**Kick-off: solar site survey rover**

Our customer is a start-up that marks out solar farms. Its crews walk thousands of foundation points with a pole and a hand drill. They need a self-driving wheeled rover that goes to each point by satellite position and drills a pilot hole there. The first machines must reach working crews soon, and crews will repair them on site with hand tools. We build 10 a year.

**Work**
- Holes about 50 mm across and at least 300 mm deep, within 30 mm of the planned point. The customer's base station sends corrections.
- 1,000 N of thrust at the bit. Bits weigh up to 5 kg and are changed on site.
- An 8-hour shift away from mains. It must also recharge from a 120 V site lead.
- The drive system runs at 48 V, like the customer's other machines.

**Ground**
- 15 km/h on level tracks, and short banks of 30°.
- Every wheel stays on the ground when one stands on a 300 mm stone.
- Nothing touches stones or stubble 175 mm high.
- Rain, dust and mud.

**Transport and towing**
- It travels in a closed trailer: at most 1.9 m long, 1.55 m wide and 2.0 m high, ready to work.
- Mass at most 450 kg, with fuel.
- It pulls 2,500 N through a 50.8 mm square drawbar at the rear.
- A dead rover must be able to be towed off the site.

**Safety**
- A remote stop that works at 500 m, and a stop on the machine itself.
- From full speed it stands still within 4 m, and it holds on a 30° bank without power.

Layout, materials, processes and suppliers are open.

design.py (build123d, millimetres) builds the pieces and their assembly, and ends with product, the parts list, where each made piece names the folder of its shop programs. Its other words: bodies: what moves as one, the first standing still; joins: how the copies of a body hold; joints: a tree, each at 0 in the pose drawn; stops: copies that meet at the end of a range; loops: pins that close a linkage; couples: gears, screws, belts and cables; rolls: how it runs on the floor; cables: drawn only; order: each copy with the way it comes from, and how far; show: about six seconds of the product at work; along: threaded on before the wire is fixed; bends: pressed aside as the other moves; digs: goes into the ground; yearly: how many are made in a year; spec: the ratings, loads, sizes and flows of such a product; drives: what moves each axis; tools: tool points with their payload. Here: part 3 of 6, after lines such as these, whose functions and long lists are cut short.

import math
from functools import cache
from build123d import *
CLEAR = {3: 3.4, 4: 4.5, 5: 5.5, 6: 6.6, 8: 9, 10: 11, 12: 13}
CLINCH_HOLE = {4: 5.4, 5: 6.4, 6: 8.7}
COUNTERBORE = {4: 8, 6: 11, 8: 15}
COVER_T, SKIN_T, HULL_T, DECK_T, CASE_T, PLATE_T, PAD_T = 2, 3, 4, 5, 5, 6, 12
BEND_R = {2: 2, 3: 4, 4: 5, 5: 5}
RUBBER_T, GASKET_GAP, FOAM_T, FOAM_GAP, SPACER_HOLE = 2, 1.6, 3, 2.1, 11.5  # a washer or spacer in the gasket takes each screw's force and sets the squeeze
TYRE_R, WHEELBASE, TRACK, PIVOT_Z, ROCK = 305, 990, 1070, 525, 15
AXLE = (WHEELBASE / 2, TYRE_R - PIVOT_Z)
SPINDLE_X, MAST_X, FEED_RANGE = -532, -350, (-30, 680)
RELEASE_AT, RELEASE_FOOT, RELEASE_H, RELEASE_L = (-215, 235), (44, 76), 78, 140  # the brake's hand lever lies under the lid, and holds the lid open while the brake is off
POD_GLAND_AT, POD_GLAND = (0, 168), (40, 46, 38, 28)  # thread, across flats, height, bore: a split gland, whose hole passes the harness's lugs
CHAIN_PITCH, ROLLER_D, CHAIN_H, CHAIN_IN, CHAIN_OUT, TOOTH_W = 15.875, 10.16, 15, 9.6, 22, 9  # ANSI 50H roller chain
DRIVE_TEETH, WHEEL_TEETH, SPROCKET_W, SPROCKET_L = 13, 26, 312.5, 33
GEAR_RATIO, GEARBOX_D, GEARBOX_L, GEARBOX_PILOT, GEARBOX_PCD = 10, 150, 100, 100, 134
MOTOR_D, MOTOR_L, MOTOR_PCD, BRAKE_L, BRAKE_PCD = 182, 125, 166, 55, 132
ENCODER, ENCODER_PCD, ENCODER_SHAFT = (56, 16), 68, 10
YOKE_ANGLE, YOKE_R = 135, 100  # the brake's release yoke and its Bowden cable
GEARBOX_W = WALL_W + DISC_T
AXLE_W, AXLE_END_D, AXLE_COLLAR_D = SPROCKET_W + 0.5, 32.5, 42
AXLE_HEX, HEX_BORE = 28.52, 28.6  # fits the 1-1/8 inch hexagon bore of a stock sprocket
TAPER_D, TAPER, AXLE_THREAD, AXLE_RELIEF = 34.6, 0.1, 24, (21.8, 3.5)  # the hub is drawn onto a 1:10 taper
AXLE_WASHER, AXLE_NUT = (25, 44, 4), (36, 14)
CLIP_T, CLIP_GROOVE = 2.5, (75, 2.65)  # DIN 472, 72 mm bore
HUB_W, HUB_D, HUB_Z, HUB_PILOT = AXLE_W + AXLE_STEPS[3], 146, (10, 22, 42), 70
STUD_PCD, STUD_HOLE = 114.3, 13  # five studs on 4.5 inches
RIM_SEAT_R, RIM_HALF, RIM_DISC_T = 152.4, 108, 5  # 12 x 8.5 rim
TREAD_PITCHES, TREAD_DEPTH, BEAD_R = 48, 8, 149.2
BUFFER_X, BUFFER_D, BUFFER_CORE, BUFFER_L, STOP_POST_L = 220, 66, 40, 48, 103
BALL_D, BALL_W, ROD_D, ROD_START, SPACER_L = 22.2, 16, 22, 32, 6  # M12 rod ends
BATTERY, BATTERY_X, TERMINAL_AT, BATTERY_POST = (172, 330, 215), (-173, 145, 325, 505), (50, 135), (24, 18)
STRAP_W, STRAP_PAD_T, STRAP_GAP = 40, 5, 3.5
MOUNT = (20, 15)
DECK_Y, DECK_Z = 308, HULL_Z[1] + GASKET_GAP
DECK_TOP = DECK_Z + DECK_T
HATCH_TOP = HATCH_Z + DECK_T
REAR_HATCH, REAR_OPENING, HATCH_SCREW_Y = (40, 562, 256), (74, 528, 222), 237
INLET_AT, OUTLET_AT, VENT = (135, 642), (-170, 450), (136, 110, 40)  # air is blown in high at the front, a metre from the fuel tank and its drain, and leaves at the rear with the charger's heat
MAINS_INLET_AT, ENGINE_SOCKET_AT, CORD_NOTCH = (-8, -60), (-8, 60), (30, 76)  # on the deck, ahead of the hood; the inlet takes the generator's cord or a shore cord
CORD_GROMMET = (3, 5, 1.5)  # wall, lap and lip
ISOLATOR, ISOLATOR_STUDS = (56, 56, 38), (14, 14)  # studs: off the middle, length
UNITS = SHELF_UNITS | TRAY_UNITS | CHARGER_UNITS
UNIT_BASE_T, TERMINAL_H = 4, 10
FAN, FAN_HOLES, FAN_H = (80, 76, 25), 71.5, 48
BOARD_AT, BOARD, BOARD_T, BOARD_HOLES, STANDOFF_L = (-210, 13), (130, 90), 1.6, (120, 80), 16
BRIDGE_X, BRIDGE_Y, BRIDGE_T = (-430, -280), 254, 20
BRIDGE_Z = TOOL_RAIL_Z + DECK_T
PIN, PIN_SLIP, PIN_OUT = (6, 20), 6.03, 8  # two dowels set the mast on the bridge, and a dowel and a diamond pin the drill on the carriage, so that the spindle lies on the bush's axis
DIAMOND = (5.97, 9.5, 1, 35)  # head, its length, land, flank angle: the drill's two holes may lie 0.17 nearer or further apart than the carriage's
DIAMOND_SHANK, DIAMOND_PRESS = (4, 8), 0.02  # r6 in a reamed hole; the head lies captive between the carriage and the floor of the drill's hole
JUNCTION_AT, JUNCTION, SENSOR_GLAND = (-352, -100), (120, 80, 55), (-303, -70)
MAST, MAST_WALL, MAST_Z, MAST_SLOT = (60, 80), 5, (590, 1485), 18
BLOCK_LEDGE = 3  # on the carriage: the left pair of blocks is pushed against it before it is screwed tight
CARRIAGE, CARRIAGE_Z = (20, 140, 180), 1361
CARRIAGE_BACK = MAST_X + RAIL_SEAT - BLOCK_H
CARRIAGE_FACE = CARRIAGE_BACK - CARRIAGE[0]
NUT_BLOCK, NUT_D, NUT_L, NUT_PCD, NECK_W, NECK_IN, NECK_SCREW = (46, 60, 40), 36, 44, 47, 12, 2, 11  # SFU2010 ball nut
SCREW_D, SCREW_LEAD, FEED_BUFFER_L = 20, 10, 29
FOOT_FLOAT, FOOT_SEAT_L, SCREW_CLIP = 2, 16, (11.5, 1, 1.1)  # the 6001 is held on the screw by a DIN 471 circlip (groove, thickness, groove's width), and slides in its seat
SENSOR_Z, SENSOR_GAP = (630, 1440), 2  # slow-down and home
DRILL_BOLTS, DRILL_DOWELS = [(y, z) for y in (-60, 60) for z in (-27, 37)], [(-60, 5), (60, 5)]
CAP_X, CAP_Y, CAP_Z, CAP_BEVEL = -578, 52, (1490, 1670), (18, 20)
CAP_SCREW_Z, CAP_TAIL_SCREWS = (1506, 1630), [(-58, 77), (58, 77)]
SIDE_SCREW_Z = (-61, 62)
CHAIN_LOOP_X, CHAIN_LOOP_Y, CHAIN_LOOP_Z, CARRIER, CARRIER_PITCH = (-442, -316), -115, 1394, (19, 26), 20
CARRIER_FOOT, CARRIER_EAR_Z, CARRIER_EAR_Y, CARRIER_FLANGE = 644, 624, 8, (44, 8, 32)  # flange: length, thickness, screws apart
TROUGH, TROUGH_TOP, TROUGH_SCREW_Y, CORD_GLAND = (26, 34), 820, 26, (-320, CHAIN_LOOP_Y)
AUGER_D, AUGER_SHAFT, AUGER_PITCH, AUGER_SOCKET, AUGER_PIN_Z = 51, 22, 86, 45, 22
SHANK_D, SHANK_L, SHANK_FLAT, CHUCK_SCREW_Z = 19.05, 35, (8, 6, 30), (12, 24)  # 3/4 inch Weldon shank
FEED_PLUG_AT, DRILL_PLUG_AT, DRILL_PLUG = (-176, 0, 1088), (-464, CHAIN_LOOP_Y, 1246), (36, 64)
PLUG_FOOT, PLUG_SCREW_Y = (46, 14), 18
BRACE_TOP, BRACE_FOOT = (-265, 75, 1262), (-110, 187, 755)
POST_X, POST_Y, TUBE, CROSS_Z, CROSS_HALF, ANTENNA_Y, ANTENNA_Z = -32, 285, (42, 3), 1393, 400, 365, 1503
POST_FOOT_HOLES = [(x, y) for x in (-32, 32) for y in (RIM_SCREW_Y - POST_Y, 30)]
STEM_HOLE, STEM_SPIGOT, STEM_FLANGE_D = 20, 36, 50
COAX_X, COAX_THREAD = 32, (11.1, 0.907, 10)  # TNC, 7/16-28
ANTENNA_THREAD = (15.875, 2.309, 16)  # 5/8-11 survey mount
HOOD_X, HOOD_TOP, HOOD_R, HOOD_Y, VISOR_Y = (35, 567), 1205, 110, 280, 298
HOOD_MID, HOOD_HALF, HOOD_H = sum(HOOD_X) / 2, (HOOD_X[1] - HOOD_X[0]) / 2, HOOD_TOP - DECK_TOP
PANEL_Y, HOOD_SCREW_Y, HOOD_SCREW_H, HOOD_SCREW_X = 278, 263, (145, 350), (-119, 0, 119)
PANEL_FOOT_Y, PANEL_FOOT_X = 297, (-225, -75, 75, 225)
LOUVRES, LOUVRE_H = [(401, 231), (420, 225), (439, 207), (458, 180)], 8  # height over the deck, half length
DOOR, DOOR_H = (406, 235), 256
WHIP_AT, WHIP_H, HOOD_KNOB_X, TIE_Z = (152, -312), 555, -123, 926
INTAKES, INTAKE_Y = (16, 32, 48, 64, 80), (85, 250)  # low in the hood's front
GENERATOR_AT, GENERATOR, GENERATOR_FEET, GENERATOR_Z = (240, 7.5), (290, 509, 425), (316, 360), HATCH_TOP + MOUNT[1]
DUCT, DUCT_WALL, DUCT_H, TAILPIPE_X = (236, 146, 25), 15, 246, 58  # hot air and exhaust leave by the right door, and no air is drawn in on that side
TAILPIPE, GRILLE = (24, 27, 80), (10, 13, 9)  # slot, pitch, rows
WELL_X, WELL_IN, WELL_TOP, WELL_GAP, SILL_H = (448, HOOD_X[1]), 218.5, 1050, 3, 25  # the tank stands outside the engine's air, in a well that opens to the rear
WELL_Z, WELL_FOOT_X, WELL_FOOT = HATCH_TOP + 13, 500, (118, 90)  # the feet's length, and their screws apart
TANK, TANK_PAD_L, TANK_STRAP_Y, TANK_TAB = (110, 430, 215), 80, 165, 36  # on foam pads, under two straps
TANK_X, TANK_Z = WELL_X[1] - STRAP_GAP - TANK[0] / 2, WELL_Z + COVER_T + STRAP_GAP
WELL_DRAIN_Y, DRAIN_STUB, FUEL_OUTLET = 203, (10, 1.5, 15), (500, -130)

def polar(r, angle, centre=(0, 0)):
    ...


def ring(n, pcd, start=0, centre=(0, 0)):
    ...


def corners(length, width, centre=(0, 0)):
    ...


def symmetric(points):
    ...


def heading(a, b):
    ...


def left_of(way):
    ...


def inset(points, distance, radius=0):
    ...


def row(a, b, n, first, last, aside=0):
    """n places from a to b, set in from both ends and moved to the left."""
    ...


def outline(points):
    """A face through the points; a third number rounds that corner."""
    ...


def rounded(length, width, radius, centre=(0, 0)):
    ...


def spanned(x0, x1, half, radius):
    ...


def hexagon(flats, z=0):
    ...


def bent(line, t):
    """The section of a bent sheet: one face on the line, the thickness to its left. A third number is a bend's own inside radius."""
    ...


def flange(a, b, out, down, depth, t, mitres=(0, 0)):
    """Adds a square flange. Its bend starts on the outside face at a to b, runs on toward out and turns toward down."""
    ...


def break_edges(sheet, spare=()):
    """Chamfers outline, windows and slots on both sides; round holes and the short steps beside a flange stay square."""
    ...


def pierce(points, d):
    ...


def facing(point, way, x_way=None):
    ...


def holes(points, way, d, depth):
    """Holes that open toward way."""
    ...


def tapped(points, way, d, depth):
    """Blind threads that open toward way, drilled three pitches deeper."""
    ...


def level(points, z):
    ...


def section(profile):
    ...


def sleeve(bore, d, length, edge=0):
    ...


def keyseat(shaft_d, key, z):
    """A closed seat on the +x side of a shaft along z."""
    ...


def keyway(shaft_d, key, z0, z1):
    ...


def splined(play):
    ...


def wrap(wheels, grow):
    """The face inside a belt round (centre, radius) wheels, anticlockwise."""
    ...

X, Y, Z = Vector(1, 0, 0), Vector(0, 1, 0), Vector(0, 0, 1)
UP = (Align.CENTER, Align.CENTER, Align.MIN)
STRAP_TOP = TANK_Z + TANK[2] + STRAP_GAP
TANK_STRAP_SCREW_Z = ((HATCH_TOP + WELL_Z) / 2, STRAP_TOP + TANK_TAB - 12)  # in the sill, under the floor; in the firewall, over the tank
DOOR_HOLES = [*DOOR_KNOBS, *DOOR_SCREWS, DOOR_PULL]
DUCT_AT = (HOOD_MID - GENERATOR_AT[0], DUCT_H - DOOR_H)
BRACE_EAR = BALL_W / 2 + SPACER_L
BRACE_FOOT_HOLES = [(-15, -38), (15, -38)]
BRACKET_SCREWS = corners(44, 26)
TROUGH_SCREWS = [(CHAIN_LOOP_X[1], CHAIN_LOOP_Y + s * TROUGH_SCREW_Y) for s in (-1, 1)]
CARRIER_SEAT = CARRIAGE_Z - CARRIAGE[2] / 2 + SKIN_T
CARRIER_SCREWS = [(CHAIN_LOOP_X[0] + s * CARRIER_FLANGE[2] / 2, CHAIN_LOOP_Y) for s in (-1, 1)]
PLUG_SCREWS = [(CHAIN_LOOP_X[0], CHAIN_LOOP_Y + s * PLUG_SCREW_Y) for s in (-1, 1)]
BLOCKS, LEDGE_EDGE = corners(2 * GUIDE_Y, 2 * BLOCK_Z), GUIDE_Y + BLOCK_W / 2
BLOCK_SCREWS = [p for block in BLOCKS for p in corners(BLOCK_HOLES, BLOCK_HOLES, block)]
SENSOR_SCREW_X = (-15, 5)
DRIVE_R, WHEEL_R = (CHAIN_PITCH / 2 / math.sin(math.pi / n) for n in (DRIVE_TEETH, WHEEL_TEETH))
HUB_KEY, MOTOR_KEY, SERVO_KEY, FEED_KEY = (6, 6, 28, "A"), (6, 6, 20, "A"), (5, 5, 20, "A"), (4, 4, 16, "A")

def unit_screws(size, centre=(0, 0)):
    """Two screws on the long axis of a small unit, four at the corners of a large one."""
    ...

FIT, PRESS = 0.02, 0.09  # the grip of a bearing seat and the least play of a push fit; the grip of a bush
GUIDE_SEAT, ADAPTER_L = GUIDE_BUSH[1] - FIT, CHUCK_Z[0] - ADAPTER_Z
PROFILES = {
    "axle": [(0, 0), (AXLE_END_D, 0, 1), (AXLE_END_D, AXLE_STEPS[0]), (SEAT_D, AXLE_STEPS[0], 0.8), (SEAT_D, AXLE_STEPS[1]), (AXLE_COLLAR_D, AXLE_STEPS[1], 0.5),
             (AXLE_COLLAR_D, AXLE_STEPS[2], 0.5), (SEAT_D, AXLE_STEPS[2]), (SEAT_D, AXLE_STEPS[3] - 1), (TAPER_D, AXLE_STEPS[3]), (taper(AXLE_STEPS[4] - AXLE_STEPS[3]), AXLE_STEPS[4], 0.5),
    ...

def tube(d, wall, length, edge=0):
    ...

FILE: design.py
@cache
def make_carriage():
    """The drill's face at z = 0, the guides below it."""
    thick, width, height = CARRIAGE
    full = thick + BLOCK_LEDGE
    with BuildPart() as part:
        extrude(rounded(width, height, 6), -full)
        extrude(Plane.XY.offset(-full) * rounded(width, height, 0, (LEDGE_EDGE - width / 2, 0)), BLOCK_LEDGE, mode=Mode.SUBTRACT)
        extrude(Plane.XY.offset(-full) * rounded(width, NUT_BLOCK[2] + 0.1, 0), BLOCK_LEDGE + NECK_IN, mode=Mode.SUBTRACT)
        for points, size in ((BLOCK_SCREWS, 4), ([(0, -NECK_SCREW), (0, NECK_SCREW)], 6)):
            holes(level(points, 0), Z, CLEAR[size], thick)
            holes(level(points, 0), Z, COUNTERBORE[size], 9)
        for points, d in ((DRILL_BOLTS, 8), (DRILL_DOWELS[:1], PIN[0]), (DRILL_DOWELS[1:], DIAMOND_SHANK[0]), (CAP_TAIL_SCREWS, 5)):
            holes(level(points, 0), Z, d, full)
        tapped([(width / 2, z, -thick / 2) for z in SIDE_SCREW_Z], X, 5, 11)
    return part.part


@cache
def make_carrier_bracket():
    """On the carriage's left edge, with the origin under the drill's face; its shelf takes the cable carrier's moving end and the drill's plug."""
    low, high, reach = -CARRIAGE[2] / 2, CARRIAGE[2] / 2, BEND_R[SKIN_T] + SKIN_T
    toe, heel = CHAIN_LOOP_X[0] - CARRIAGE_FACE - 24, 93
    with BuildPart() as part:
        with BuildSketch():
            add(outline([(toe, low + reach), (heel, low + reach), (heel + 10, low + 30, 6), (heel + 2, high, 12), (0, high, 6), (0, low + 52, 6), (toe, low + 40, 6)]))
            pierce([(CARRIAGE[0] / 2, z) for z in SIDE_SCREW_Z], CLEAR[5])
        extrude(amount=SKIN_T)
        flange((toe, low + reach, 0), (heel, low + reach, 0), -Y, Z, 72, SKIN_T)
        for d, spots in ((14, [(CHAIN_LOOP_X[0], CHAIN_LOOP_Y)]), (CLEAR[4], CARRIER_SCREWS + PLUG_SCREWS)):
            holes([(x - CARRIAGE_FACE, low, -y - CARRIAGE[1] / 2) for x, y in spots], -Y, d, SKIN_T)
    return part.part


TROUGH_X = CHAIN_LOOP_X[1] + CARRIER[0] / 2 + COVER_T


@cache
def make_carrier_trough():
    """Holds the cable carrier's fixed end and steadies its lowest links"""
    (depth, width), foot = TROUGH, BRIDGE_Z + BRIDGE_T + DECK_T
    with BuildPart() as part:
        extrude(bent([(-depth, -width / 2), (0, -width / 2), (0, width / 2), (-depth, width / 2)], COVER_T), TROUGH_TOP - foot)
        holes([(0, s * CARRIER_EAR_Y, CARRIER_EAR_Z - foot) for s in (-1, 1)], X, CLINCH_HOLE[4], COVER_T)
    return part.part


@cache
def make_trough_foot():
    here = lambda points: [(x - CORD_GLAND[0], y - CORD_GLAND[1]) for x, y in points]
    with BuildPart() as part:
        with BuildSketch():
            RectangleRounded(42, 2 * TROUGH_SCREW_Y + 14, 5)
            pierce([(0, 0)], 23)
            pierce(here(TROUGH_SCREWS), CLEAR[5])
        extrude(amount=DECK_T)
    return part.part


CAP_H = CAP_Z[1] - CAP_Z[0]
CAP_LINE = symmetric([(CAP_Y, 0), (CAP_Y, CAP_H - CAP_BEVEL[1]), (CAP_Y - CAP_BEVEL[0], CAP_H)])
CAP_SCREW_IN = 14
CAP_TOP_SCREWS = [((Vector(a) + Vector(b)) / 2, -left_of(heading(a, b))) for a, b in zip(CAP_LINE[1:4], CAP_LINE[2:5])]  # place and way, on the bevels and the top


@cache
def make_drill_cap():
    with BuildPart() as part:
        extrude(bent(CAP_LINE, COVER_T), CARRIAGE_FACE - CAP_X - COVER_T - HULL_T)
        holes([(CAP_Y, z - CAP_Z[0], CAP_SCREW_IN - COVER_T) for z in CAP_SCREW_Z], X, CLEAR[4], 2 * CAP_Y)
        for at, out in CAP_TOP_SCREWS:
            holes([at + Z * (CAP_SCREW_IN - COVER_T)], out, CLEAR[4], COVER_T)
    return part.part


@cache
def make_cap_front():
    web = inset(CAP_LINE, 2 * COVER_T + BEND_R[COVER_T])
    web = [(web[0][0], 0), *(p[:2] for p in web[1:-1]), (web[-1][0], 0)]
    with BuildPart() as part:
        extrude(outline(web), COVER_T)
        for a, b in zip(web, web[1:]):
            flange(*level(row(a, b, 2, 1, 1), 0), -left_of(heading(a, b)), Z, CAP_SCREW_IN + 9, COVER_T)
        holes([(CAP_Y, z - CAP_Z[0], CAP_SCREW_IN) for z in CAP_SCREW_Z], X, CLINCH_HOLE[4], 2 * CAP_Y)
        for at, out in CAP_TOP_SCREWS:
            holes([at + Z * CAP_SCREW_IN], out, CLINCH_HOLE[4], 2 * COVER_T)
    return part.part


@cache
def make_cap_back():
    drop, tail = CARRIAGE_Z - CAP_Z[0], CARRIAGE[1] / 2 - 2
    with BuildPart() as part:
        with BuildSketch():
            add(outline(symmetric([(tail, drop + 66, 4), (tail, drop + 90, 4), (CAP_Y, drop + 106, 4), (*CAP_LINE[1], 4), (*CAP_LINE[2], 4)])))
            pierce([(y, drop + z) for y, z in CAP_TAIL_SCREWS], CLEAR[5])
        extrude(amount=HULL_T)
    return part.part


@cache
def make_auger_adapter():
    depth, low, high = SHANK_FLAT
    with BuildPart() as part:
        revolve(section(PROFILES["auger adapter"]), Axis.Z)
        holes([(0, 0, 0)], -Z, AUGER_SHAFT + 0.2, AUGER_SOCKET)
        holes([(21, 0, AUGER_PIN_Z)], X, 8, 42)
        extrude(Plane.XZ.offset(depth) * rounded(SHANK_D, high - low, 0, (0, ADAPTER_L + (low + high) / 2)), SHANK_D, mode=Mode.SUBTRACT)  # flat for the chuck's screws
    return part.part


@cache
def make_brace_bracket():
    ear, reach = BRACE_TOP[1] - BRACE_EAR, BRACE_TOP[0] - MAST_X - MAST[0] / 2
    with BuildPart() as part:
        extrude(bent([(reach + 20, ear), (0, ear), (0, -ear), (reach + 20, -ear)], DECK_T), 25, both=True)
        holes([(0, y, z) for y, z in BRACKET_SCREWS], -X, CLEAR[5], DECK_T)
        holes([(reach, ear, 0)], Y, CLEAR[12], 2 * ear)
    return part.part


@cache
def make_brace_foot():
    eye = BRACE_FOOT[2] - HATCH_TOP
    with BuildPart() as part:
        extrude(Plane.YZ * bent([(-52, 0), (0, 0), (0, eye + 20)], DECK_T), 28, both=True)
        holes(level(BRACE_FOOT_HOLES, 0), -Z, CLEAR[6], DECK_T)
        holes([(0, 0, eye)], Y, CLEAR[12], DECK_T)
    return part.part


# ================================================================ antenna frame
SADDLE_DROP = 10


@cache
def make_antenna_post():
    (d, wall), axis = TUBE, CROSS_Z - DECK_TOP - PLATE_T
    with BuildPart() as part:
        revolve(section(sleeve(d - 2 * wall, d, axis - SADDLE_DROP)), Axis.Z)
        holes([(0, d, axis)], Y, d + 0.2, 2 * d)
        holes([(0, -d / 2, 25)], -Y, 5, d / 2)  # weld vent and drain
    return part.part


@cache
def make_post_foot():
    with BuildPart() as part:
        with BuildSketch():
            add(rounded(86, 74, 8, (0, 5)))
            pierce(POST_FOOT_HOLES, CLEAR[6])
        extrude(amount=PLATE_T)
    return part.part


@cache
def make_cross_tube():
    d, wall = TUBE
    with BuildPart() as part:
        revolve(section([(d - 2 * wall, -CROSS_HALF), (d, -CROSS_HALF), (d, CROSS_HALF), (d - 2 * wall, CROSS_HALF)]), Axis.Z)
        holes([(d / 2, 0, s * ANTENNA_Y) for s in (-1, 1)], X, STEM_HOLE, d / 2)
    return part.part


@cache
def make_antenna_stem():
    with BuildPart() as part:
        revolve(section(PROFILES["antenna stem"]), Axis.Z)
    return part.part


@cache
def make_stem_flange():
    with BuildPart() as part:
        with BuildSketch():
            Circle(STEM_FLANGE_D / 2)
            pierce([(0, 0)], STEM_HOLE + 0.2)
        extrude(amount=PLATE_T)
    return part.part


# ================================================================ generator housing
@cache
def make_hood(finished=True):
    shoulder = HOOD_H - HOOD_R
    with BuildPart() as part:
        extrude(Plane.XZ * bent(symmetric([(HOOD_HALF, 0), (HOOD_HALF, HOOD_H, HOOD_R - COVER_T)]), COVER_T), VISOR_Y, both=True)
        for side in (-1, 1):  # the visor runs out down the ends
            trim = outline([(side * y, z) for y, z in ((HOOD_Y, 0), (VISOR_Y, 0), (VISOR_Y, shoulder - 8), (HOOD_Y, shoulder - 110))])
            extrude(Plane.YZ * trim, HOOD_HALF, both=True, mode=Mode.SUBTRACT)
        holes([(HOOD_HALF, s * HOOD_SCREW_Y, z) for z in HOOD_SCREW_H for s in (-1, 1)], X, CLEAR[6], 2 * HOOD_HALF)
        holes([(x, s * HOOD_SCREW_Y, HOOD_H) for x in HOOD_SCREW_X for s in (-1, 1)], Z, CLEAR[6], COVER_T)
        holes([(HOOD_KNOB_X, 0, HOOD_H)], Z, CLINCH_HOLE[5], COVER_T)
        notch = rounded(2 * (WELL_IN + SKIN_T + WELL_GAP), 2 * (WELL_TOP + WELL_GAP - DECK_TOP), WELL_GAP)
        extrude(Plane.YZ.offset(HOOD_HALF) * notch, -COVER_T, mode=Mode.SUBTRACT)
        with BuildSketch(Plane.YZ.offset(-HOOD_HALF)):
            with Locations(*symmetric([(sum(INTAKE_Y) / 2, z) for z in INTAKES])):
                SlotOverall(INTAKE_Y[1] - INTAKE_Y[0], LOUVRE_H)
            with Locations(*[(y, 0) for _, y in (MAINS_INLET_AT, ENGINE_SOCKET_AT)]):  # the hood comes down over the generator's two leads
                SlotOverall(2 * CORD_NOTCH[1], CORD_NOTCH[0], rotation=90)
        extrude(amount=COVER_T, mode=Mode.SUBTRACT)
        if finished:
            break_edges(part)
    return part.part


def door_opening():
    return rounded(DOOR[0] - 44, DOOR[1] - 85, 15, (0, -10))


def hood_panel(finished, louvres):
    """Outside face at z = 0, standing on y = 0."""
    reach, screw = BEND_R[COVER_T] + COVER_T, HOOD_SCREW_Y - PANEL_Y
    half, top, radius = HOOD_HALF - COVER_T - reach, HOOD_H - COVER_T - reach, HOOD_R - COVER_T - reach
    with BuildPart() as part:
        with BuildSketch():
            add(outline(symmetric([(half, reach), (half, top, radius)])))
            for height, length in louvres:
                with Locations(*symmetric([((length + 11) / 2, height)])):
                    SlotOverall(length - 11, LOUVRE_H, mode=Mode.SUBTRACT)
            add(Pos(0, DOOR_H) * door_opening(), mode=Mode.SUBTRACT)
            pierce([(x, DOOR_H + y) for x, y in DOOR_HOLES], CLINCH_HOLE[5])
        extrude(amount=-COVER_T)
        for side in (-1, 1):
            flange((side * half, 20, 0), (side * half, top - radius - 5, 0), X * side, -Z, 26, COVER_T)
        flange((radius - half + 5, top, 0), (half - radius - 5, top, 0), Y, -Z, 26, COVER_T)
        flange((6 - half, reach, -COVER_T), (half - 6, reach, -COVER_T), -Y, Z, DECK_Y - PANEL_Y, COVER_T)
        holes([(half + reach, y, screw) for y in HOOD_SCREW_H], X, CLINCH_HOLE[5], 2 * (half + reach))
        holes([(x, top + reach, screw) for x in HOOD_SCREW_X], Y, CLINCH_HOLE[5], COVER_T)
        holes([(x, 0, PANEL_FOOT_Y - PANEL_Y) for x in PANEL_FOOT_X], -Y, CLEAR[6], COVER_T)
        if finished:
            break_edges(part, spare=part.edges().filter_by(GeomType.CIRCLE).sort_by(SortBy.RADIUS)[-4:])  # the two corners lie inside the hood
    return part.part


@cache
def make_hood_panel(finished=True):
    return hood_panel(finished, LOUVRES)


@cache
def make_exhaust_panel(finished=True):
    """The right-hand end, without louvres"""
    return hood_panel(finished, [])


@cache
def make_hood_door(finished=True):
    with BuildPart() as part:
        with BuildSketch():
            RectangleRounded(*DOOR, 28)
            pierce(DOOR_HOLES, CLEAR[5])
        extrude(amount=COVER_T)
        if finished:
            break_edges(part)
    return part.part


@cache
def make_exhaust_door(finished=True):
    """The right-hand door"""
    with BuildPart() as part:
        with BuildSketch():
            RectangleRounded(*DOOR, 28)
            pierce(DOOR_HOLES, CLEAR[5])
            pierce([(DUCT_AT[0] - TAILPIPE_X, DUCT_AT[1])], TAILPIPE[1] + 17)
            slot, pitch, rows = GRILLE
            column = (DUCT[0] - 2 * DUCT_WALL) / 3
            spots = [(k * column, (n - rows // 2) * pitch) for k in (-1, 0, 1) for n in range(rows)]
            with Locations(DUCT_AT), Locations(*[(x, y) for x, y in spots if x >= 0 or abs(y) > 30]):
                SlotOverall(column - 4, slot, mode=Mode.SUBTRACT)
        extrude(amount=COVER_T)
        if finished:
            break_edges(part)
    return part.part


@cache
def make_duct_seal():
    """Leads the generator's hot air to the door"""
    length, width, thick = DUCT
    with BuildPart() as part:
        with BuildSketch():
            RectangleRounded(length, width, DUCT_WALL + 5)
            RectangleRounded(length - 2 * DUCT_WALL, width - 2 * DUCT_WALL, 5, mode=Mode.SUBTRACT)
        extrude(amount=thick)
    return part.part


@cache
def make_door_gasket():
    with BuildPart() as part:
        with BuildSketch():
            RectangleRounded(DOOR[0] - 4, DOOR[1] - 4, 26)
            add(door_opening(), mode=Mode.SUBTRACT)
            pierce(DOOR_HOLES, SPACER_HOLE)
        extrude(amount=FOAM_T)
    return part.part


@cache
def make_whip_bracket():
    fixings = [(HOOD_MID + x - WHIP_AT[0], -HOOD_SCREW_Y - WHIP_AT[1]) for x in HOOD_SCREW_X[:2]]
    (_, y), (end, _) = fixings
    with BuildPart() as part:
        with BuildSketch():
            add(outline([(-18, -18, 16), (22, -18, 16), (50, y - 24, 10), (end + 14, y - 24, 6), (end + 14, y + 14, 6), (-4, y + 14, 6), (-18, y - 10, 10)]))
            pierce([(0, 0)], 16.3)
            pierce(fixings, CLEAR[5])
        extrude(amount=SKIN_T)
    return part.part


@cache
def make_tank_well(finished=True):
    """Roof, firewall and floor, which has no hole"""
    (front, rear), top = (x - TANK_X for x in WELL_X), WELL_TOP - WELL_Z
    with BuildPart() as part:
        extrude(Plane.XZ * bent([(rear, top), (front, top), (front, 0), (rear - COVER_T, 0)], COVER_T), WELL_IN, both=True)
        holes([(front, s * TANK_STRAP_Y, TANK_STRAP_SCREW_Z[1] - WELL_Z) for s in (-1, 1)], -X, CLINCH_HOLE[5], COVER_T)
        holes([(FUEL_OUTLET[0] - TANK_X, FUEL_OUTLET[1], top)], Z, 16.3, COVER_T)
        if finished:
            break_edges(part)
    return part.part


@cache
def make_well_side(finished=True):
    """Inside face at y = 0; its foot stands on z = 0 and points outward"""
    half, top, reach, (length, apart) = WELL_X[1] - WELL_FOOT_X, WELL_TOP - HATCH_TOP, BEND_R[SKIN_T] + SKIN_T, WELL_FOOT
    with BuildPart() as part:
        extrude(Plane.XZ * outline(symmetric([(half, reach), (half, top)])), SKIN_T, dir=Y)
        flange((-length / 2, 0, reach), (length / 2, 0, reach), -Z, Y, HATCH_SCREW_Y - WELL_IN + 13, SKIN_T)
        holes([(s * apart / 2, HATCH_SCREW_Y - WELL_IN, 0) for s in (-1, 1)], -Z, CLEAR[6], SKIN_T)
        if finished:
            break_edges(part)
    return part.part

@cache
def make_tank_strap():
    """From the firewall over the tank and down to the sill"""
    front, rear, top, (low, high) = WELL_X[0] + COVER_T - TANK_X, WELL_X[1] - TANK_X, STRAP_TOP - WELL_Z, (z - WELL_Z for z in TANK_STRAP_SCREW_Z)
    with BuildPart() as part:
        extrude(Plane.XZ * bent([(front, top + TANK_TAB), (front, top), (rear, top), (rear, low - 9)], COVER_T), STRAP_W / 2, both=True)
        holes([(front, 0, high), (rear, 0, low)], -X, CLEAR[5], COVER_T)
    return part.part


@cache
def make_tank_pad():
    with BuildPart() as part:
        extrude(rounded(TANK_PAD_L, STRAP_W, 3), STRAP_PAD_T)
    return part.part


DRAIN_H = COVER_T + DRAIN_STUB[0] / 2 - DRAIN_STUB[1]


@cache
def make_well_sill(finished=True):
    """Keeps a spill in the well, and closes the gap under it"""
    low = DECK_TOP + WELL_GAP - WELL_Z
    with BuildPart() as part:
        with BuildSketch():
            add(rounded(2 * WELL_IN, SILL_H - low, 0, (0, (SILL_H + low) / 2)))
            pierce(symmetric([(TANK_STRAP_Y, TANK_STRAP_SCREW_Z[0] - WELL_Z)]), CLINCH_HOLE[5])
            pierce([(WELL_DRAIN_Y, DRAIN_H)], DRAIN_STUB[0] + 0.2)
        extrude(amount=COVER_T)
        if finished:
            break_edges(part)
    return part.part


@cache
def make_drain_stub():
    return tube(*DRAIN_STUB)


# ================================================================ standard parts
CAP_HEAD = {3: 5.5, 4: 7, 5: 8.5, 6: 10, 8: 13, 10: 16, 12: 18}
BUTTON_HEAD = {4: (7.6, 2.2), 5: (9.5, 2.75), 6: (10.5, 3.3), 8: (14, 4.4), 10: (17.5, 5.5)}
NUT = {5: (8, 4.7, 6.2), 6: (10, 5.2, 7), 8: (13, 6.8, 9.2), 10: (16, 8.4, 11.4), 12: (18, 10.8, 14.4)}
WASHER = {6: (6.4, 12, GASKET_GAP), 8: (8.4, 16, 1.6), 10: (10.5, 20, 2), 12: (13, 24, 2.5), 24: AXLE_WASHER}
CLINCH = {4: (7.9, 2), 5: (8.7, 2), 6: (11, 4)}
GLAND = {12: (15, 22, 6.5), 16: (19, 25, 10), 20: (24, 28, 13)}  # across flats, height, bore


def revolved(profile):
    with BuildPart() as part:
        revolve(section(profile), Axis.Z)
    return part.part


def socket_screw(d, length, head, key):
    height = head[-1][1]
    with BuildPart() as part:
        revolve(section([(0, -length), (d, -length, min(0.12 * d, 0.6)), (d, 0), *head, (0, height)]), Axis.Z)
        extrude(hexagon(key, height), -0.55 * height, mode=Mode.SUBTRACT)
    return part.part


@cache
def make_cap_screw(d, length):
    return socket_screw(d, length, [(CAP_HEAD[d], 0), (CAP_HEAD[d], d, d / 12)], round(0.8 * d))


@cache
def make_button_screw(d, length):
    across, height = BUTTON_HEAD[d]
    return socket_screw(d, length, [(across, 0), (across, 0.15 * height), (0.85 * across, 0.55 * height), (0.48 * across, height)], round(0.6 * d * 2) / 2)


@cache
def make_hex_screw(d, length):
    with BuildPart() as part:
        revolve(section([(0, -length), (d, -length, 0.6), (d, 0), (0, 0)]), Axis.Z)
        extrude(hexagon(NUT[d][0]), round(0.66 * d, 1))
    return part.part


@cache
def make_set_screw(d, length):
    with BuildPart() as part:
        revolve(section([(0, -length), (d, -length, 0.6), (d, 0), (0, 0)]), Axis.Z)
        extrude(hexagon(d / 2), -0.4 * length, mode=Mode.SUBTRACT)
    return part.part


@cache
def make_knob_screw(d, length):
    return revolved([(0, -length), (d, -length, 0.6), (d, 0), (22, 0, 0.5), (22, 8, 2), (0, 8)])


@cache
def make_pull_knob():
    return revolved([(0, -12), (5, -12, 0.6), (5, 0), (12, 0), (12, 6), (24, 8, 1), (24, 16, 3), (0, 16)])


def nut(d, flats, height, crown=()):
    with BuildPart() as part:
        extrude(hexagon(flats), height)
        if crown:
            revolve(section([(0, height), *crown, (0, crown[-1][1])]), Axis.Z)
        holes([(0, 0, 0)], -Z, d, 1.2 * d if len(crown) > 2 else 2 * d)
    return part.part


@cache
def make_lock_nut(d):
    flats, height, total = NUT[d]
    return nut(d, flats, height, [(0.94 * flats, height), (0.8 * flats, total)])


@cache
def make_jam_nut():
    return nut(12, 18, 6)


@cache
def make_axle_nut():
    return nut(AXLE_THREAD, *AXLE_NUT)


@cache
def make_wheel_nut():
    return nut(12, 18, 9.6, [(17.1, 9.6), (17.1, 15.5), (14.8, 19.8), (8.6, 22.9), (3, 24)])


@cache
def make_panel_nut(d):
    return nut(d, d + 6, 5)


@cache
def make_washer(d):
    return revolved(sleeve(*WASHER[d]))


@cache
def make_rivet(grip):
    """Blind rivets, set from outside; drawn solid"""
    with BuildPart() as part:
        with BuildSketch(Plane.XZ):
            with BuildLine():
                Polyline((4.4, 0), (2.5, 0), (2.5, -grip), (4.4, -grip))
                RadiusArc((4.4, -grip), (0, -grip - 3), 4.8)
                Line((0, -grip - 3), (0, 3))
                RadiusArc((0, 3), (4.4, 0), 4.8)
            make_face()
        revolve(axis=Axis.Z)
    return part.part


@cache
def make_clinch_nut(d):
    across, height = CLINCH[d]
    return revolved([(d, -0.9), (CLINCH_HOLE[d], -0.9), (CLINCH_HOLE[d], 0), (across, 0), (across, height), (d, height)])


@cache
def make_standoff():
    return revolved(sleeve(3, 4.2, STANDOFF_L))


@cache
def make_dowel(d, length):
    return revolved([(0, 0), (d, 0, d / 10), (d, length, d / 10), (0, length)])


@cache
def make_diamond_pin():
    """Its shoulder lies at z = 0, its lands on the y axis, across the line to the round dowel."""
    (head, height, land, flank), (d, length) = DIAMOND, DIAMOND_SHANK
    shank, waist = d + DIAMOND_PRESS, land / 2 + head / 2 * math.tan(math.radians(flank))
    with BuildPart() as part:
        revolve(section([(0, -length), (shank, -length, d / 10), (shank, 0), (head, 0), (head, height, head / 10), (0, height)]), Axis.Z)
        with BuildSketch():
            Circle(head)
            add(outline(symmetric([(land / 2, -head / 2), (waist, 0), (land / 2, head / 2)])), mode=Mode.SUBTRACT)
        extrude(amount=height, mode=Mode.SUBTRACT)
    return part.part


@cache
def make_spring_pin(d, length):
    with BuildPart() as part:
        revolve(section([(d - 3, 0), (d, 0, 0.8), (d, length, 0.8), (d - 3, length)]), Axis.Z)
        with Locations((d / 2, 0)):
            Box(d, 1, length, align=UP, mode=Mode.SUBTRACT)
    return part.part


@cache
def make_key(width, height, length, form):
    with BuildPart() as part:
        extrude(Plane.YZ * rounded(width, length, width / 2 * (form == "A")), height)
    return part.part


def gland(d, flats, height, bore, neck):
    with BuildPart() as part:
        revolve(section([(0, -neck), (d, -neck), (d, 7), (1.11 * flats, 7), (1.11 * flats, height, 3), (0, height)]), Axis.Z)
        extrude(hexagon(flats), 3.5)
        holes([(0, 0, height)], Z, bore, height + neck)
    return part.part


@cache
def make_gland(d):
    return gland(d, *GLAND[d], 8)


@cache
def make_split_gland():
    """Its two halves and its three-hole insert are drawn as one"""
    return gland(*POD_GLAND, 14)


def ring_split(bore, d):
    return bore + 0.32 * (d - bore)


@cache
def make_inner_ring(bore, d, width):
    return revolved(sleeve(bore, ring_split(bore, d), width))


@cache
def make_outer_ring(bore, d, width):
    """With the balls and both seals."""
    inner, land = ring_split(bore, d) + 0.1, d - 0.25 * (d - bore)
    return revolved([(inner, 0.5), (land, 0.5), (land, 0), (d, 0, 0.3), (d, width, 0.3), (land, width), (land, width - 0.5), (inner, width - 0.5)])


@cache
def make_lip_seal(bore, d, width):
    return revolved([(bore + 3, 0), (d, 0), (d, width), (d - 4, width), (d - 4, 2), (bore + 5, 2), (bore + 5, width - 1), (bore, width - 2)])


@cache
def make_circlip():
    with BuildPart() as part:
        with BuildSketch():
            Circle(CLIP_GROOVE[0] / 2)
            pierce([(1, 0)], CLIP_GROOVE[0] - 10)
            add(rounded(20, 16, 0, (CLIP_GROOVE[0] / 2, 0)), mode=Mode.SUBTRACT)
        extrude(amount=CLIP_T)
    return part.part


@cache
def make_screw_circlip():
    groove, thick, _ = SCREW_CLIP
    with BuildPart() as part:
        with BuildSketch():
            Circle(groove / 2 + 2)
            pierce([(0, 0)], groove)
            add(rounded(6, 2, 0, (groove / 2, 0)), mode=Mode.SUBTRACT)
        extrude(amount=thick)
    return part.part


@cache
def make_ring_nut(d, across, height):
    with BuildPart() as part:
        revolve(section(sleeve(d, across, height, 0.3)), Axis.Z)
        with PolarLocations(across / 2, 4):
            Box(across / 14, across / 10, height, align=UP, mode=Mode.SUBTRACT)
    return part.part


@cache
def make_rod_end():
    with BuildPart() as part:
        Cylinder(16, 12)
        with Locations(facing((12, 0, 0), X)):
            Cylinder(6, 42, align=UP)
        Sphere(BALL_D / 2 + 0.04, mode=Mode.SUBTRACT)
    return part.part


@cache
def make_rod_end_ball():
    with BuildPart() as part:
        Sphere(BALL_D / 2)
        Box(BALL_D + 2, BALL_D + 2, BALL_W, mode=Mode.INTERSECT)
        Cylinder(6.03, BALL_W, mode=Mode.SUBTRACT)
    return part.part


@cache
def make_pivot_buffer():
    return revolved(sleeve(BUFFER_CORE - 1.2, BUFFER_D, BUFFER_L, 1))


@cache
def make_feed_buffer():
    return revolved(sleeve(SCREW_D + 4, 36, FEED_BUFFER_L, 1))


@cache
def make_rubber_mount():
    d, height = MOUNT
    return revolved([(0, -10), (6, -10, 0.6), (6, 0), (d, 0), (d, 2), (d - 3, height / 2), (d, height - 2), (d, height), (6, height), (6, height - 8), (0, height - 8)])


# ================================================================ wheels
@cache
def make_tyre():
    crown = TYRE_R - TREAD_DEPTH
    facets = [(crown, 20), (crown - 4, 62), (crown - 14, 101), (crown - 35, 132)]
    outer = [*facets, (228, 153, 60), (176, 131, 25), (168, RIM_HALF + 0.1), (BEAD_R, RIM_HALF + 0.1)]
    inner = [(BEAD_R, RIM_HALF - 16), (176, 108), (226, 142, 40), (274, 100, 40), (crown - 9, 20)]
    half = outer + inner
    with BuildPart() as part:
        with BuildSketch(Plane.XZ):
            add(outline([*[(p[0], -p[1], *p[2:]) for p in reversed(outer)], *half, *[(p[0], -p[1], *p[2:]) for p in reversed(inner)]]))
        revolve(axis=Axis.Z)
        blocks = []
        for k, (a, b) in enumerate(zip([(crown, -20), *facets], facets)):  # staggered rows of slanted turf blocks
            for side in (1, -1)[:1 + bool(k)]:
                way, width, skew = heading(a, b), math.dist(a, b) / 2 - 2.5, 4 * bool(k)
                seat = Plane(((a[0] + b[0]) / 2, 0, side * (a[1] + b[1]) / 2), x_dir=(way.X, 0, side * way.Y), z_dir=(way.Y, 0, -side * way.X))
                block = outline([(-width, -16 - side * skew), (width, -16 + side * skew), (width, 16 + side * skew), (-width, 16 - side * skew)])
                lug = Solid.extrude(seat.offset(-2.5) * block, seat.z_dir * (TREAD_DEPTH + 2.5 - (0.4 if k < 3 else 2)))
                blocks += [Rot(0, 0, (n + k / 2) * 360 / TREAD_PITCHES) * lug for n in range(TREAD_PITCHES)]
        add(blocks)
    return part.part


@cache
def make_rim():
    lip, well, disc = RIM_HALF + 12, 137, HUB_W + HUB_Z[1] - TRACK / 2
    line = [(167, -lip), (167, -RIM_HALF, 2), (RIM_SEAT_R, -RIM_HALF, 2), (RIM_SEAT_R, -84, 6), (well, -72, 6), (well, 30, 20), (RIM_SEAT_R, 78, 10), (RIM_SEAT_R, RIM_HALF, 2), (167, RIM_HALF, 2), (167, lip)]
    with BuildPart() as part:
        revolve(Plane.XZ * bent(line, 3), Axis.Z)
        with BuildSketch(Plane.XY.offset(disc)):
            Circle(well - 1)
            pierce([(0, 0)], HUB_PILOT + 0.2)
            pierce(ring(5, STUD_PCD), STUD_HOLE + 0.5)
            with PolarLocations(0, 8, 13):
                add(outline([(86, 0, 3), (124, -23, 3), (124, 23, 3)]), mode=Mode.SUBTRACT)
        extrude(amount=RIM_DISC_T)
        with Locations(facing((well - 2, 0, 20), (-1, 0, 1))):  # valve
            Cylinder(4, 30, align=UP)
    return part.part


@cache
def make_wheel_stud():
    grip = HUB_Z[1] - HUB_Z[0]
    return revolved([(0, -grip - 18), (12, -grip - 18, 1), (12, -grip), (STUD_HOLE + 0.04, -grip, 0.4), (STUD_HOLE + 0.04, 0), (20, 0), (20, 4, 1), (0, 4)])


# ================================================================ chain drive and traction unit
def sprocket_teeth(teeth, radius, start):
    gap, flank, tip = ROLLER_D / 2 + 0.15, math.radians(24), 4
    root = gap / math.sin(flank)
    half = math.degrees(math.atan((root + tip) * math.tan(flank) / (radius + tip)))
    reach = (radius + tip) / math.cos(math.radians(half))
    return outline([p for k in range(teeth) for a in [start + 360 * k / teeth] for p in (polar(reach, a - half), (*polar(radius - root, a), gap), polar(reach, a + half))])


@cache
def make_wheel_sprocket():
    with BuildPart() as part:
        extrude(sprocket_teeth(WHEEL_TEETH, WHEEL_R, 0), TOOTH_W)
        Cylinder(30, SPROCKET_L, align=UP)
        extrude(hexagon(HEX_BORE), SPROCKET_L, mode=Mode.SUBTRACT)
    return part.part


@cache
def make_drive_sprocket():
    with BuildPart() as part:
        for z in (0, SPROCKET_L - TOOTH_W):
            extrude(Plane.XY.offset(z) * sprocket_teeth(DRIVE_TEETH, DRIVE_R, 90), TOOTH_W)
        Cylinder(24, SPROCKET_L, align=UP)
        extrude(splined(0), SPROCKET_L, mode=Mode.SUBTRACT)
    return part.part


@cache
def make_chain():
    """88 links; the link plates are drawn as two bands"""
    wheels = [((0, 0), DRIVE_R), (AXLE, WHEEL_R)]
    path = wrap(wheels, 0).outer_wire()
    gaps = ring(DRIVE_TEETH, 2 * DRIVE_R, 90) + ring(WHEEL_TEETH, 2 * WHEEL_R, 0, AXLE)
    seated = [p for p in gaps if path.distance_to(Vector(p)) < 0.01]
    free = [tuple(path @ (k / 88))[:2] for k in range(88)]
    free = [p for p in free if all(math.dist(p, centre) > radius + 10 for centre, radius in wheels)]
    band = Face(wrap(wheels, CHAIN_H / 2).outer_wire(), [wrap(wheels, -CHAIN_H / 2).outer_wire()])
    with BuildPart() as part:
        for side in (-1, 1):
            extrude(Plane.XY.offset(side * CHAIN_IN / 2) * band, (CHAIN_OUT - CHAIN_IN) / 2, dir=Z * side)
        with Locations(*seated, *free):
            Cylinder(ROLLER_D / 2, CHAIN_IN)
    return part.part


@cache
def make_gearbox():
    with BuildPart() as part:
        revolve(section([(45.1, -5), (GEARBOX_PILOT - 0.03, -5, 0.5), (GEARBOX_PILOT - 0.03, 0), (GEARBOX_D, 0, 2), (GEARBOX_D, 88), (MOTOR_D, 88, 1), (MOTOR_D, GEARBOX_L, 1), (80, GEARBOX_L),
                         (80, GEARBOX_L - 3), (50.1, GEARBOX_L - 3), (50.1, 60), (24, 60), (24, 57), (112, 57), (112, 29.8), (45.1, 29.8)]), Axis.Z)
        holes(level(ring(6, GEARBOX_PCD), 0), -Z, 8, 18)
        holes(level(ring(4, MOTOR_PCD, 45), GEARBOX_L), Z, CLEAR[8], 12)
    return part.part


@cache
def make_gearbox_output():
    end, shoulder = AXLE_W - GEARBOX_W, SPROCKET_W + SPROCKET_L - GEARBOX_W
    with BuildPart() as part:
        revolve(section([(0, shoulder), (45, shoulder, 1), (45, 30), (110, 30), (110, 56), (21, 56), (21, 38), (0, 38)]), Axis.Z)
        extrude(Plane.XY.offset(end) * splined(2 * FIT), shoulder - end)
        holes([(0, 0, end)], -Z, 10, 24)
    return part.part


@cache
def make_gearbox_input():
    with BuildPart() as part:
        revolve(section([(0, 39), (20, 39), (20, 60.2), (50, 60.2), (50, 96), (22, 96, 0.5), (22, 63), (0, 63)]), Axis.Z)
        keyway(22, MOTOR_KEY, 63, 96)
    return part.part


MOTOR_TERMINALS = [(20, 117, 45), (0, 117, 45), (-20, 117, 45), (0, 117, 75)]


@cache
def make_traction_motor():
    fins = [p for z in range(24, MOTOR_L - 25, 12) for p in ((MOTOR_D, z), (MOTOR_D - 14, z), (MOTOR_D - 14, z + 7), (MOTOR_D, z + 7))]
    with BuildPart() as part:
        revolve(section([(25.1, -2), (79.97, -2), (79.97, 0), (MOTOR_D, 0, 1), *fins, (MOTOR_D, MOTOR_L, 3), (25.1, MOTOR_L), (25.1, 105), (122, 105), (122, 20), (25.1, 20)]), Axis.Z)
        with Locations((0, 93, 60)):
            Box(64, 28, 60)
        with Locations(*[facing(p, Y) for p in MOTOR_TERMINALS]):
            Cylinder(7, TERMINAL_H, align=(Align.CENTER, Align.CENTER, Align.MAX))
        holes(level(ring(4, MOTOR_PCD, 45), 0), -Z, 8, 18)
        holes(level(ring(3, BRAKE_PCD, 30), MOTOR_L), Z, 6, 14)
    return part.part


@cache
def make_traction_rotor():
    with BuildPart() as part:
        revolve(section([(0, -36), (22 - FIT, -36, 1), (22 - FIT, -4), (25, -4), (25, 20.2), (120, 20.2), (120, 104.8), (25, 104.8), (25, MOTOR_L + 6), (22 - FIT, MOTOR_L + 6), (22 - FIT, MOTOR_L + 34, 1),
                         (ENCODER_SHAFT, MOTOR_L + 34), (ENCODER_SHAFT, MOTOR_L + BRAKE_L + 12, 0.5), (0, MOTOR_L + BRAKE_L + 12)]), Axis.Z)
        for z in (-20, MOTOR_L + 20):
            keyseat(22, MOTOR_KEY, z)
    return part.part


@cache
def make_motor_brake():
    with BuildPart() as part:
        revolve(section([(44, 0), (150, 0, 1), (150, BRAKE_L, 3), (44, BRAKE_L), (44, 18.2), (118, 18.2), (118, 7.8), (44, 7.8)]), Axis.Z)
        with Locations(Rot(0, 0, YOKE_ANGLE)):  # the release yoke on its two pivots, and the abutment of its cable
            add(Rot(0, 0, -90) * Solid.revolve(section([(153, 20), (161, 20), (161, 32), (153, 32)]), 180, Axis.Z))
            with Locations(*[facing((0, s * 74, 26), Y * s) for s in (-1, 1)]):
                Cylinder(5, 9, align=UP)
            for root, low, high in ((78, 22, 30), (73, 1, 6)):
                add(Solid.extrude(Plane.XY.offset(low) * spanned(root, YOKE_R + 6, 8, 0), Z * (high - low)))
        holes(level(ring(3, BRAKE_PCD, 30), BRAKE_L), Z, CLEAR[6], BRAKE_L)
        holes(level(ring(2, ENCODER_PCD, 90), BRAKE_L), Z, 4, 8)
    return part.part


@cache
def make_brake_disc():
    with BuildPart() as part:
        revolve(section([(22, 6, 0.5), (40, 6), (40, 8), (115, 8), (115, 18), (40, 18), (40, 34), (22, 34)]), Axis.Z)
        keyway(22, MOTOR_KEY, 6, 34)
    return part.part


@cache
def make_release_base():
    with BuildPart() as part:
        extrude(rounded(*RELEASE_FOOT, 4), UNIT_BASE_T)
        extrude(rounded(RELEASE_FOOT[0], RELEASE_FOOT[0], 8), RELEASE_H)
        holes(level(unit_screws(RELEASE_FOOT), UNIT_BASE_T), Z, CLEAR[4], UNIT_BASE_T)
    return part.part


@cache
def make_release_lever():
    """Down, with the brake on; it goes over centre when it stands upright."""
    with BuildPart() as part:
        Cylinder(17, 12, align=UP)
        extrude(Plane.XY.offset(2) * spanned(-RELEASE_L, 0, 8, 6), 8)
    return part.part


@cache
def make_motor_encoder():
    d, height = ENCODER
    with BuildPart() as part:
        revolve(section([(38, 0), (ENCODER_PCD + 12, 0), (ENCODER_PCD + 12, 3), (d, 3), (d, height, 1), (0, height), (0, height - 2), (38, height - 2)]), Axis.Z)
        holes(level(ring(2, ENCODER_PCD, 90), 3), Z, CLEAR[4], 3)
    return part.part


@cache
def make_encoder_disc():
    return revolved([(ENCODER_SHAFT - FIT, 2, 0.3), (18, 2), (18, 9), (37, 9), (37, 11), (ENCODER_SHAFT - FIT, 11)])


# ================================================================ electrics
CONTROLLER_TERMINALS = [(-60, -40), (-60, 0), (-60, 40), (0, -40), (0, -15), (0, 10), (30, -40), (60, 35), (30, -12), (30, 16)]
BOX_TERMINALS = [(24, -14), (24, 14), (-24, -14), (-24, 14)]


@cache
def make_unit(size, terminals):
    """A boxed unit on its mounting foot, with its sockets or studs on top"""
    length, width, height = size
    ears = (28, 0) if length > width else (0, 28)
    with BuildPart() as part:
        extrude(rounded(length, width, 4), UNIT_BASE_T)
        extrude(rounded(length - ears[0], width - ears[1], 5), height)
        holes(level(unit_screws(size), UNIT_BASE_T), Z, CLEAR[4], UNIT_BASE_T)
        with Locations(*level(terminals, height)):
            Cylinder(6, TERMINAL_H, align=UP)
    return part.part


def make_tray_unit(name):
    _, size, terminals = UNITS[name]
    return make_unit(size, tuple(terminals))


@cache
def make_fan():
    """Frame, hub and struts; the impeller is left out"""
    side, bore, depth = FAN
    with BuildPart() as part:
        with BuildSketch():
            RectangleRounded(side, side, 4)
            pierce([(0, 0)], bore)
            pierce(corners(FAN_HOLES, FAN_HOLES), CLEAR[4])
        extrude(amount=depth)
        Cylinder(17, depth - 2, align=UP)
        with PolarLocations(0, 2, 0, 180):
            Box(bore + 2, 4, 3, align=UP)
    return part.part


@cache
def make_battery():
    with BuildPart() as part:
        extrude(rounded(*BATTERY[:2], 8), BATTERY[2])
        with Locations(*[(TERMINAL_AT[0], s * TERMINAL_AT[1], BATTERY[2]) for s in (-1, 1)]):
            Box(BATTERY_POST[0], *BATTERY_POST, align=UP)
    return part.part


@cache
def make_terminal_boot():
    """The cable leaves toward +x."""
    side, height = BATTERY_POST
    with BuildPart() as part:
        extrude(rounded(side + 6, side + 6, 3), height + 4)
        extrude(rounded(side - 0.4, side - 0.4, 0), height, mode=Mode.SUBTRACT)
        holes([(side / 2 + 3, 0, height - 5)], X, 12, 4)
    return part.part


def panel_device(head, depth):
    """For a 22 mm panel hole: the head over z = 0, an M22 x 1.5 neck below."""
    return revolved([(0, -depth), (21, -depth), (21, -14), (22, -14), (22, 0), *head, (0, head[-1][1])])


@cache
def make_stop_button():
    return panel_device([(32, 0), (32, 20, 1), (20, 20), (20, 24), (44, 28), (46, 36, 3)], 40)


@cache
def make_breather():
    return panel_device([(33, 0), (33, 56, 3)], 15)


def vent_hood(base):
    """A rain hood over a filter mat, with its mouth downward; the mat is left out"""
    width, height, room = *VENT[:2], VENT[2] - 10
    extrude(rounded(width, height, 8), base + room + 2)
    extrude(Plane.XY.offset(base) * rounded(width - 5, height - 5, 5.5), room, mode=Mode.SUBTRACT)
    add([Solid.extrude(Plane.XY.offset(base) * rounded(7, 8, 0, (8.5 * (k - 6.5), -height / 2)), Z * room) for k in range(14)], mode=Mode.SUBTRACT)
    holes([(0, 0, 0)], -Z, FAN[1], base)
    holes(level(corners(FAN_HOLES, FAN_HOLES), 0), -Z, 4, 7)


@cache
def make_hull_vent():
    with BuildPart() as part:
        vent_hood(8)
    return part.part


@cache
def make_filter_fan():
    """The fan sits in the hood's base; its impeller is left out"""
    with BuildPart() as part:
        vent_hood(8 + FAN[2])
        Cylinder(17, FAN[2] - 2, align=UP)
        with PolarLocations(0, 2, 0, 180):
            Box(FAN[1] + 2, 4, 3, align=UP)
    return part.part


@cache
def make_service_port():
    return panel_device([(38, 0), (38, 5, 2), (24, 5), (24, 12, 1), (16, 12), (16, 3)], 25)


@cache
def make_isolator():
    """The body behind z = 0, the neck through the wall."""
    (length, width, depth), (apart, stud_l) = ISOLATOR, ISOLATOR_STUDS
    with BuildPart() as part:
        extrude(rounded(length, width, 8), -depth)
        revolve(section([(0, 0), (22, 0), (22, 14), (21, 14), (21, 18), (10, 18), (10, 3), (0, 3)]), Axis.Z)
        with Locations(*[(s * apart, 0, -depth - stud_l) for s in (-1, 1)]):
            Cylinder(5, stud_l, align=UP)
    return part.part


@cache
def make_isolator_key():
    with BuildPart() as part:
        revolve(section([(0, 3), (9.9, 3, 0.5), (9.9, 18), (21, 18), (21, 22), (0, 22)]), Axis.Z)
        extrude(Plane.XY.offset(20) * rounded(12, 54, 5), 16)
    return part.part


@cache
def make_tool_socket():
    return panel_device([(30, 0), (30, 4), (20, 4), (20, 18, 1)], 20)


@cache
def make_tool_plug():
    return revolved([(20, 4), (28, 4, 1), (28, 24, 1), (24, 24), (24, 46), (15, 56), (0, 56), (0, 18), (20, 18)])


ANGLED_PLUG = (36, 24)  # the cord's height over the panel, and how far out it starts


@cache
def make_mains_plug():
    """Angled: the cord leaves toward +x."""
    height, reach = ANGLED_PLUG
    with BuildPart() as part:
        revolve(section([(20, 4), (28, 4, 1), (28, 24, 1), (24, 24), (24, height + 12, 4), (0, height + 12), (0, 18), (20, 18)]), Axis.Z)
        with Locations(facing((0, 0, height), X)):
            Cylinder(8, reach, align=UP)
    return part.part


@cache
def make_signal_socket():
    return revolved([(0, -16), (15, -16), (15, -14), (16, -14), (16, 0), (20, 0), (20, 3), (12, 3), (12, 13, 0.8), (0, 13)])


@cache
def make_signal_plug():
    return revolved([(12, 3), (16, 3, 0.5), (16, 17, 0.5), (14, 17), (14, 36), (8, 44), (0, 44), (0, 13), (12, 13)])


PLUG_SEAT = Vector(0, CARRIER_SEAT - SKIN_T - DRILL_PLUG_AT[2], DRILL_PLUG_AT[0] - CHAIN_LOOP_X[0])
PLUG_THREADS = [PLUG_SEAT + X * s * PLUG_SCREW_Y for s in (-1, 1)]


@cache
def make_drill_plug():
    """The cord comes in through its foot."""
    d, length = DRILL_PLUG
    with BuildPart() as part:
        add(revolved([(0, -length / 2), (d, -length / 2, 2), (d, 6, 1), (d - 4, 6), (d - 4, 10), (d, 10, 1), (d, length / 2 - 8), (d / 2, length / 2), (0, length / 2)]))
        with BuildSketch(Plane(PLUG_SEAT, X, Y)):
            RectangleRounded(*PLUG_FOOT, 3)
        extrude(amount=-d / 2)
        holes(PLUG_THREADS, Y, 4, 7)
    return part.part


@cache
def make_cable_tie():
    post = [((0, 0), TUBE[0] / 2), ((TUBE[0] / 2 + 4, 0), 2.5)]
    with BuildPart() as part:
        extrude(Face(wrap(post, 1.2).outer_wire(), [wrap(post, 0).outer_wire()]), 2.4, both=True)
        with Locations((0, -TUBE[0] / 2 - 3, 0)):
            Box(6, 5, 7)
    return part.part


@cache
def make_feed_plug():
    return revolved([(0, -20), (22, -20), (28, -14), (28, 14), (22, 20), (0, 20)])


@cache
def make_junction_box():
    length, width, height = JUNCTION
    with BuildPart() as part:
        extrude(rounded(length, width, 8), height)
        extrude(rounded(length, width + 32, 6), UNIT_BASE_T)
        holes(level(corners(length - 20, width + 16), UNIT_BASE_T), Z, CLEAR[5], UNIT_BASE_T)
    return part.part


@cache
def make_limit_switch():
    face = CARRIAGE_BACK - MAST_X + SENSOR_GAP
    with BuildPart() as part:
        with BuildSketch():
            add(outline([(12, 0), (12, 4), (-22, 4), (-22, 23), (face, 23), (face, 3), (-28, 3), (-28, 0)]))
        extrude(amount=12, both=True)
        holes([(x, 4, 0) for x in SENSOR_SCREW_X], Y, CLEAR[4], 4)
    return part.part


@cache
def make_antenna_base():
    d, _, length = COAX_THREAD
    with BuildPart() as part:
        revolve(section([(ANTENNA_THREAD[0], 0), (80, 0), (124, 4), (148, 16), (148, 24), (0, 24), (0, 20), (ANTENNA_THREAD[0], 20)]), Axis.Z)
        with PolarLocations(60, 6, 30):  # bosses of the dome's screws
            Cylinder(6, 14, align=UP)
        holes(level(ring(6, 120, 30), 0), -Z, 7, 3)
        with Locations((COAX_X, 0, -length)):
            Cylinder(d / 2, length, align=UP)
    return part.part


COAX_PLUG_L = 30


@cache
def make_coax_plug():
    """Its mouth at z = 0."""
    d, _, length = COAX_THREAD
    return revolved([(d, 0), (16, 0, 1), (16, 14, 1), (12, 14), (12, 20), (8, 22), (8, COAX_PLUG_L), (0, COAX_PLUG_L), (0, length - 2), (d, length - 2)])


@cache
def make_radome():
    with BuildPart() as part:
        revolve(Plane.XZ * outline([(0, 0), (75, 0), (75, 4), (66, 8, 4), (50, 38, 22), (0, 43)]), Axis.Z)
    return part.part


WHIP_SOCKET, WHIP_COIL = 26, (318, 48, 12, 7)  # under the bracket; the open coil's foot, height, pitch and radius


@cache
def make_whip():
    (d, _, length), (foot, height, pitch, radius), wire = COAX_THREAD, WHIP_COIL, 3
    with BuildPart() as part:
        revolve(section([(0, -WHIP_SOCKET), (d, -WHIP_SOCKET), (d, length - WHIP_SOCKET), (15, length - WHIP_SOCKET), (15, -14), (16, -14), (16, 0), (24, 0), (24, 8, 1), (18, 8), (18, 38), (12, 44), (9, 222),
                         (11, 222), (11, 236, 2), (wire, 238), (wire, foot), (0, foot)]), Axis.Z)
        with Locations(*[facing((-wire, 0, z), X) for z in (foot, foot + height)]):
            Cylinder(wire / 2 + 0.5, radius + 2 * wire, align=UP)
        path = Edge.make_helix(pitch, height, radius, (0, 0, foot))
        add(Solid.sweep(Face(Wire.make_circle(wire / 2, Plane(path @ 0, z_dir=path % 0))), path, is_frenet=True))
        revolve(section([(0, foot + height), (wire, foot + height), (wire, WHIP_H - 22), (6, WHIP_H - 22), (6, WHIP_H, 2), (0, WHIP_H)]), Axis.Z)  # with its tip cap
    return part.part


@cache
def make_tube_plug():
    d, wall = TUBE
    return revolved([(0, -10), (d - 2 * wall + 0.04, -10, 1), (d - 2 * wall + 0.04, 0), (d, 0), (d, 5, 2), (0, 5)])


@cache
def make_cord_grommet():
    """Lines a notch in the hood's sheet, which lies on z = 0"""
    (width, height), (wall, lap, lip) = CORD_NOTCH, CORD_GROMMET
    inner, notch, outer = (outline(symmetric([(width / 2 + grow, 0), (width / 2 + grow, height + grow, width / 2 + grow)])) for grow in (-wall, 0, lap))
    with BuildPart() as part:
        extrude(Plane.XY.offset(-lip) * (outer - inner), COVER_T + 2 * lip, dir=Z)
        extrude(outer - notch, COVER_T, dir=Z, mode=Mode.SUBTRACT)
    return part.part


@cache
def make_generator():
    length, width, height = GENERATOR
    with BuildPart() as part:
        extrude(Plane.XZ * outline(symmetric([(length / 2, 0, 10), (length / 2, height - 45, 60)])), width / 2, both=True)
        extrude(Plane.YZ * outline(symmetric([(150, height - 46), (120, height, 20)])), 18, both=True)  # carrying handle
        extrude(Plane.YZ * rounded(170, 22, 10, (0, height - 32)), 18, both=True, mode=Mode.SUBTRACT)
        for y in (-1, 1):
            extrude(rounded(GENERATOR_FEET[0] + 20, 40, 6, (0, y * GENERATOR_FEET[1] / 2)), 4)
        holes(level(corners(*GENERATOR_FEET), 4), Z, CLEAR[6], 4)
        with Locations((60, -195, height - 47)):
            Cylinder(26, 22, align=UP)
        with Locations(facing((TAILPIPE_X, width / 2, DECK_TOP + DUCT_H - GENERATOR_Z), Y)):  # tailpipe
            Cylinder(TAILPIPE[0] / 2, 10, align=UP)
    return part.part


@cache
def make_tailpipe():
    return revolved(sleeve(*TAILPIPE))


@cache
def make_fuel_tank():
    length, width, height = TANK
    with BuildPart() as part:
        Box(length, width, height, align=UP)
        fillet(part.edges().filter_by(lambda edge: edge.center().Z > 1), 25)
        with Locations((FUEL_OUTLET[0] - TANK_X, FUEL_OUTLET[1], height)):
            Cylinder(10, 10, align=UP)
        with Locations(facing((25, 100, height - 35), (1, 0, 1))):  # the filler neck and its vented cap stand outside the hood
            add(revolved([(0, 0), (50, 0), (50, 100), (62, 100, 1), (62, 122, 3), (0, 122)]))
    return part.part


# ================================================================ feed and drill
def rail_section(play):
    return outline([(x, y) for half in [[(0, 7.5 + play), (-7, 7.5 + play), (-9, 5.5 + play), (-10, 5.5 + play), (-12, 7.5 + play), (-15 - play, 7.5 + play)]] for x, y in half + [(x, -y) for x, y in reversed(half)]])
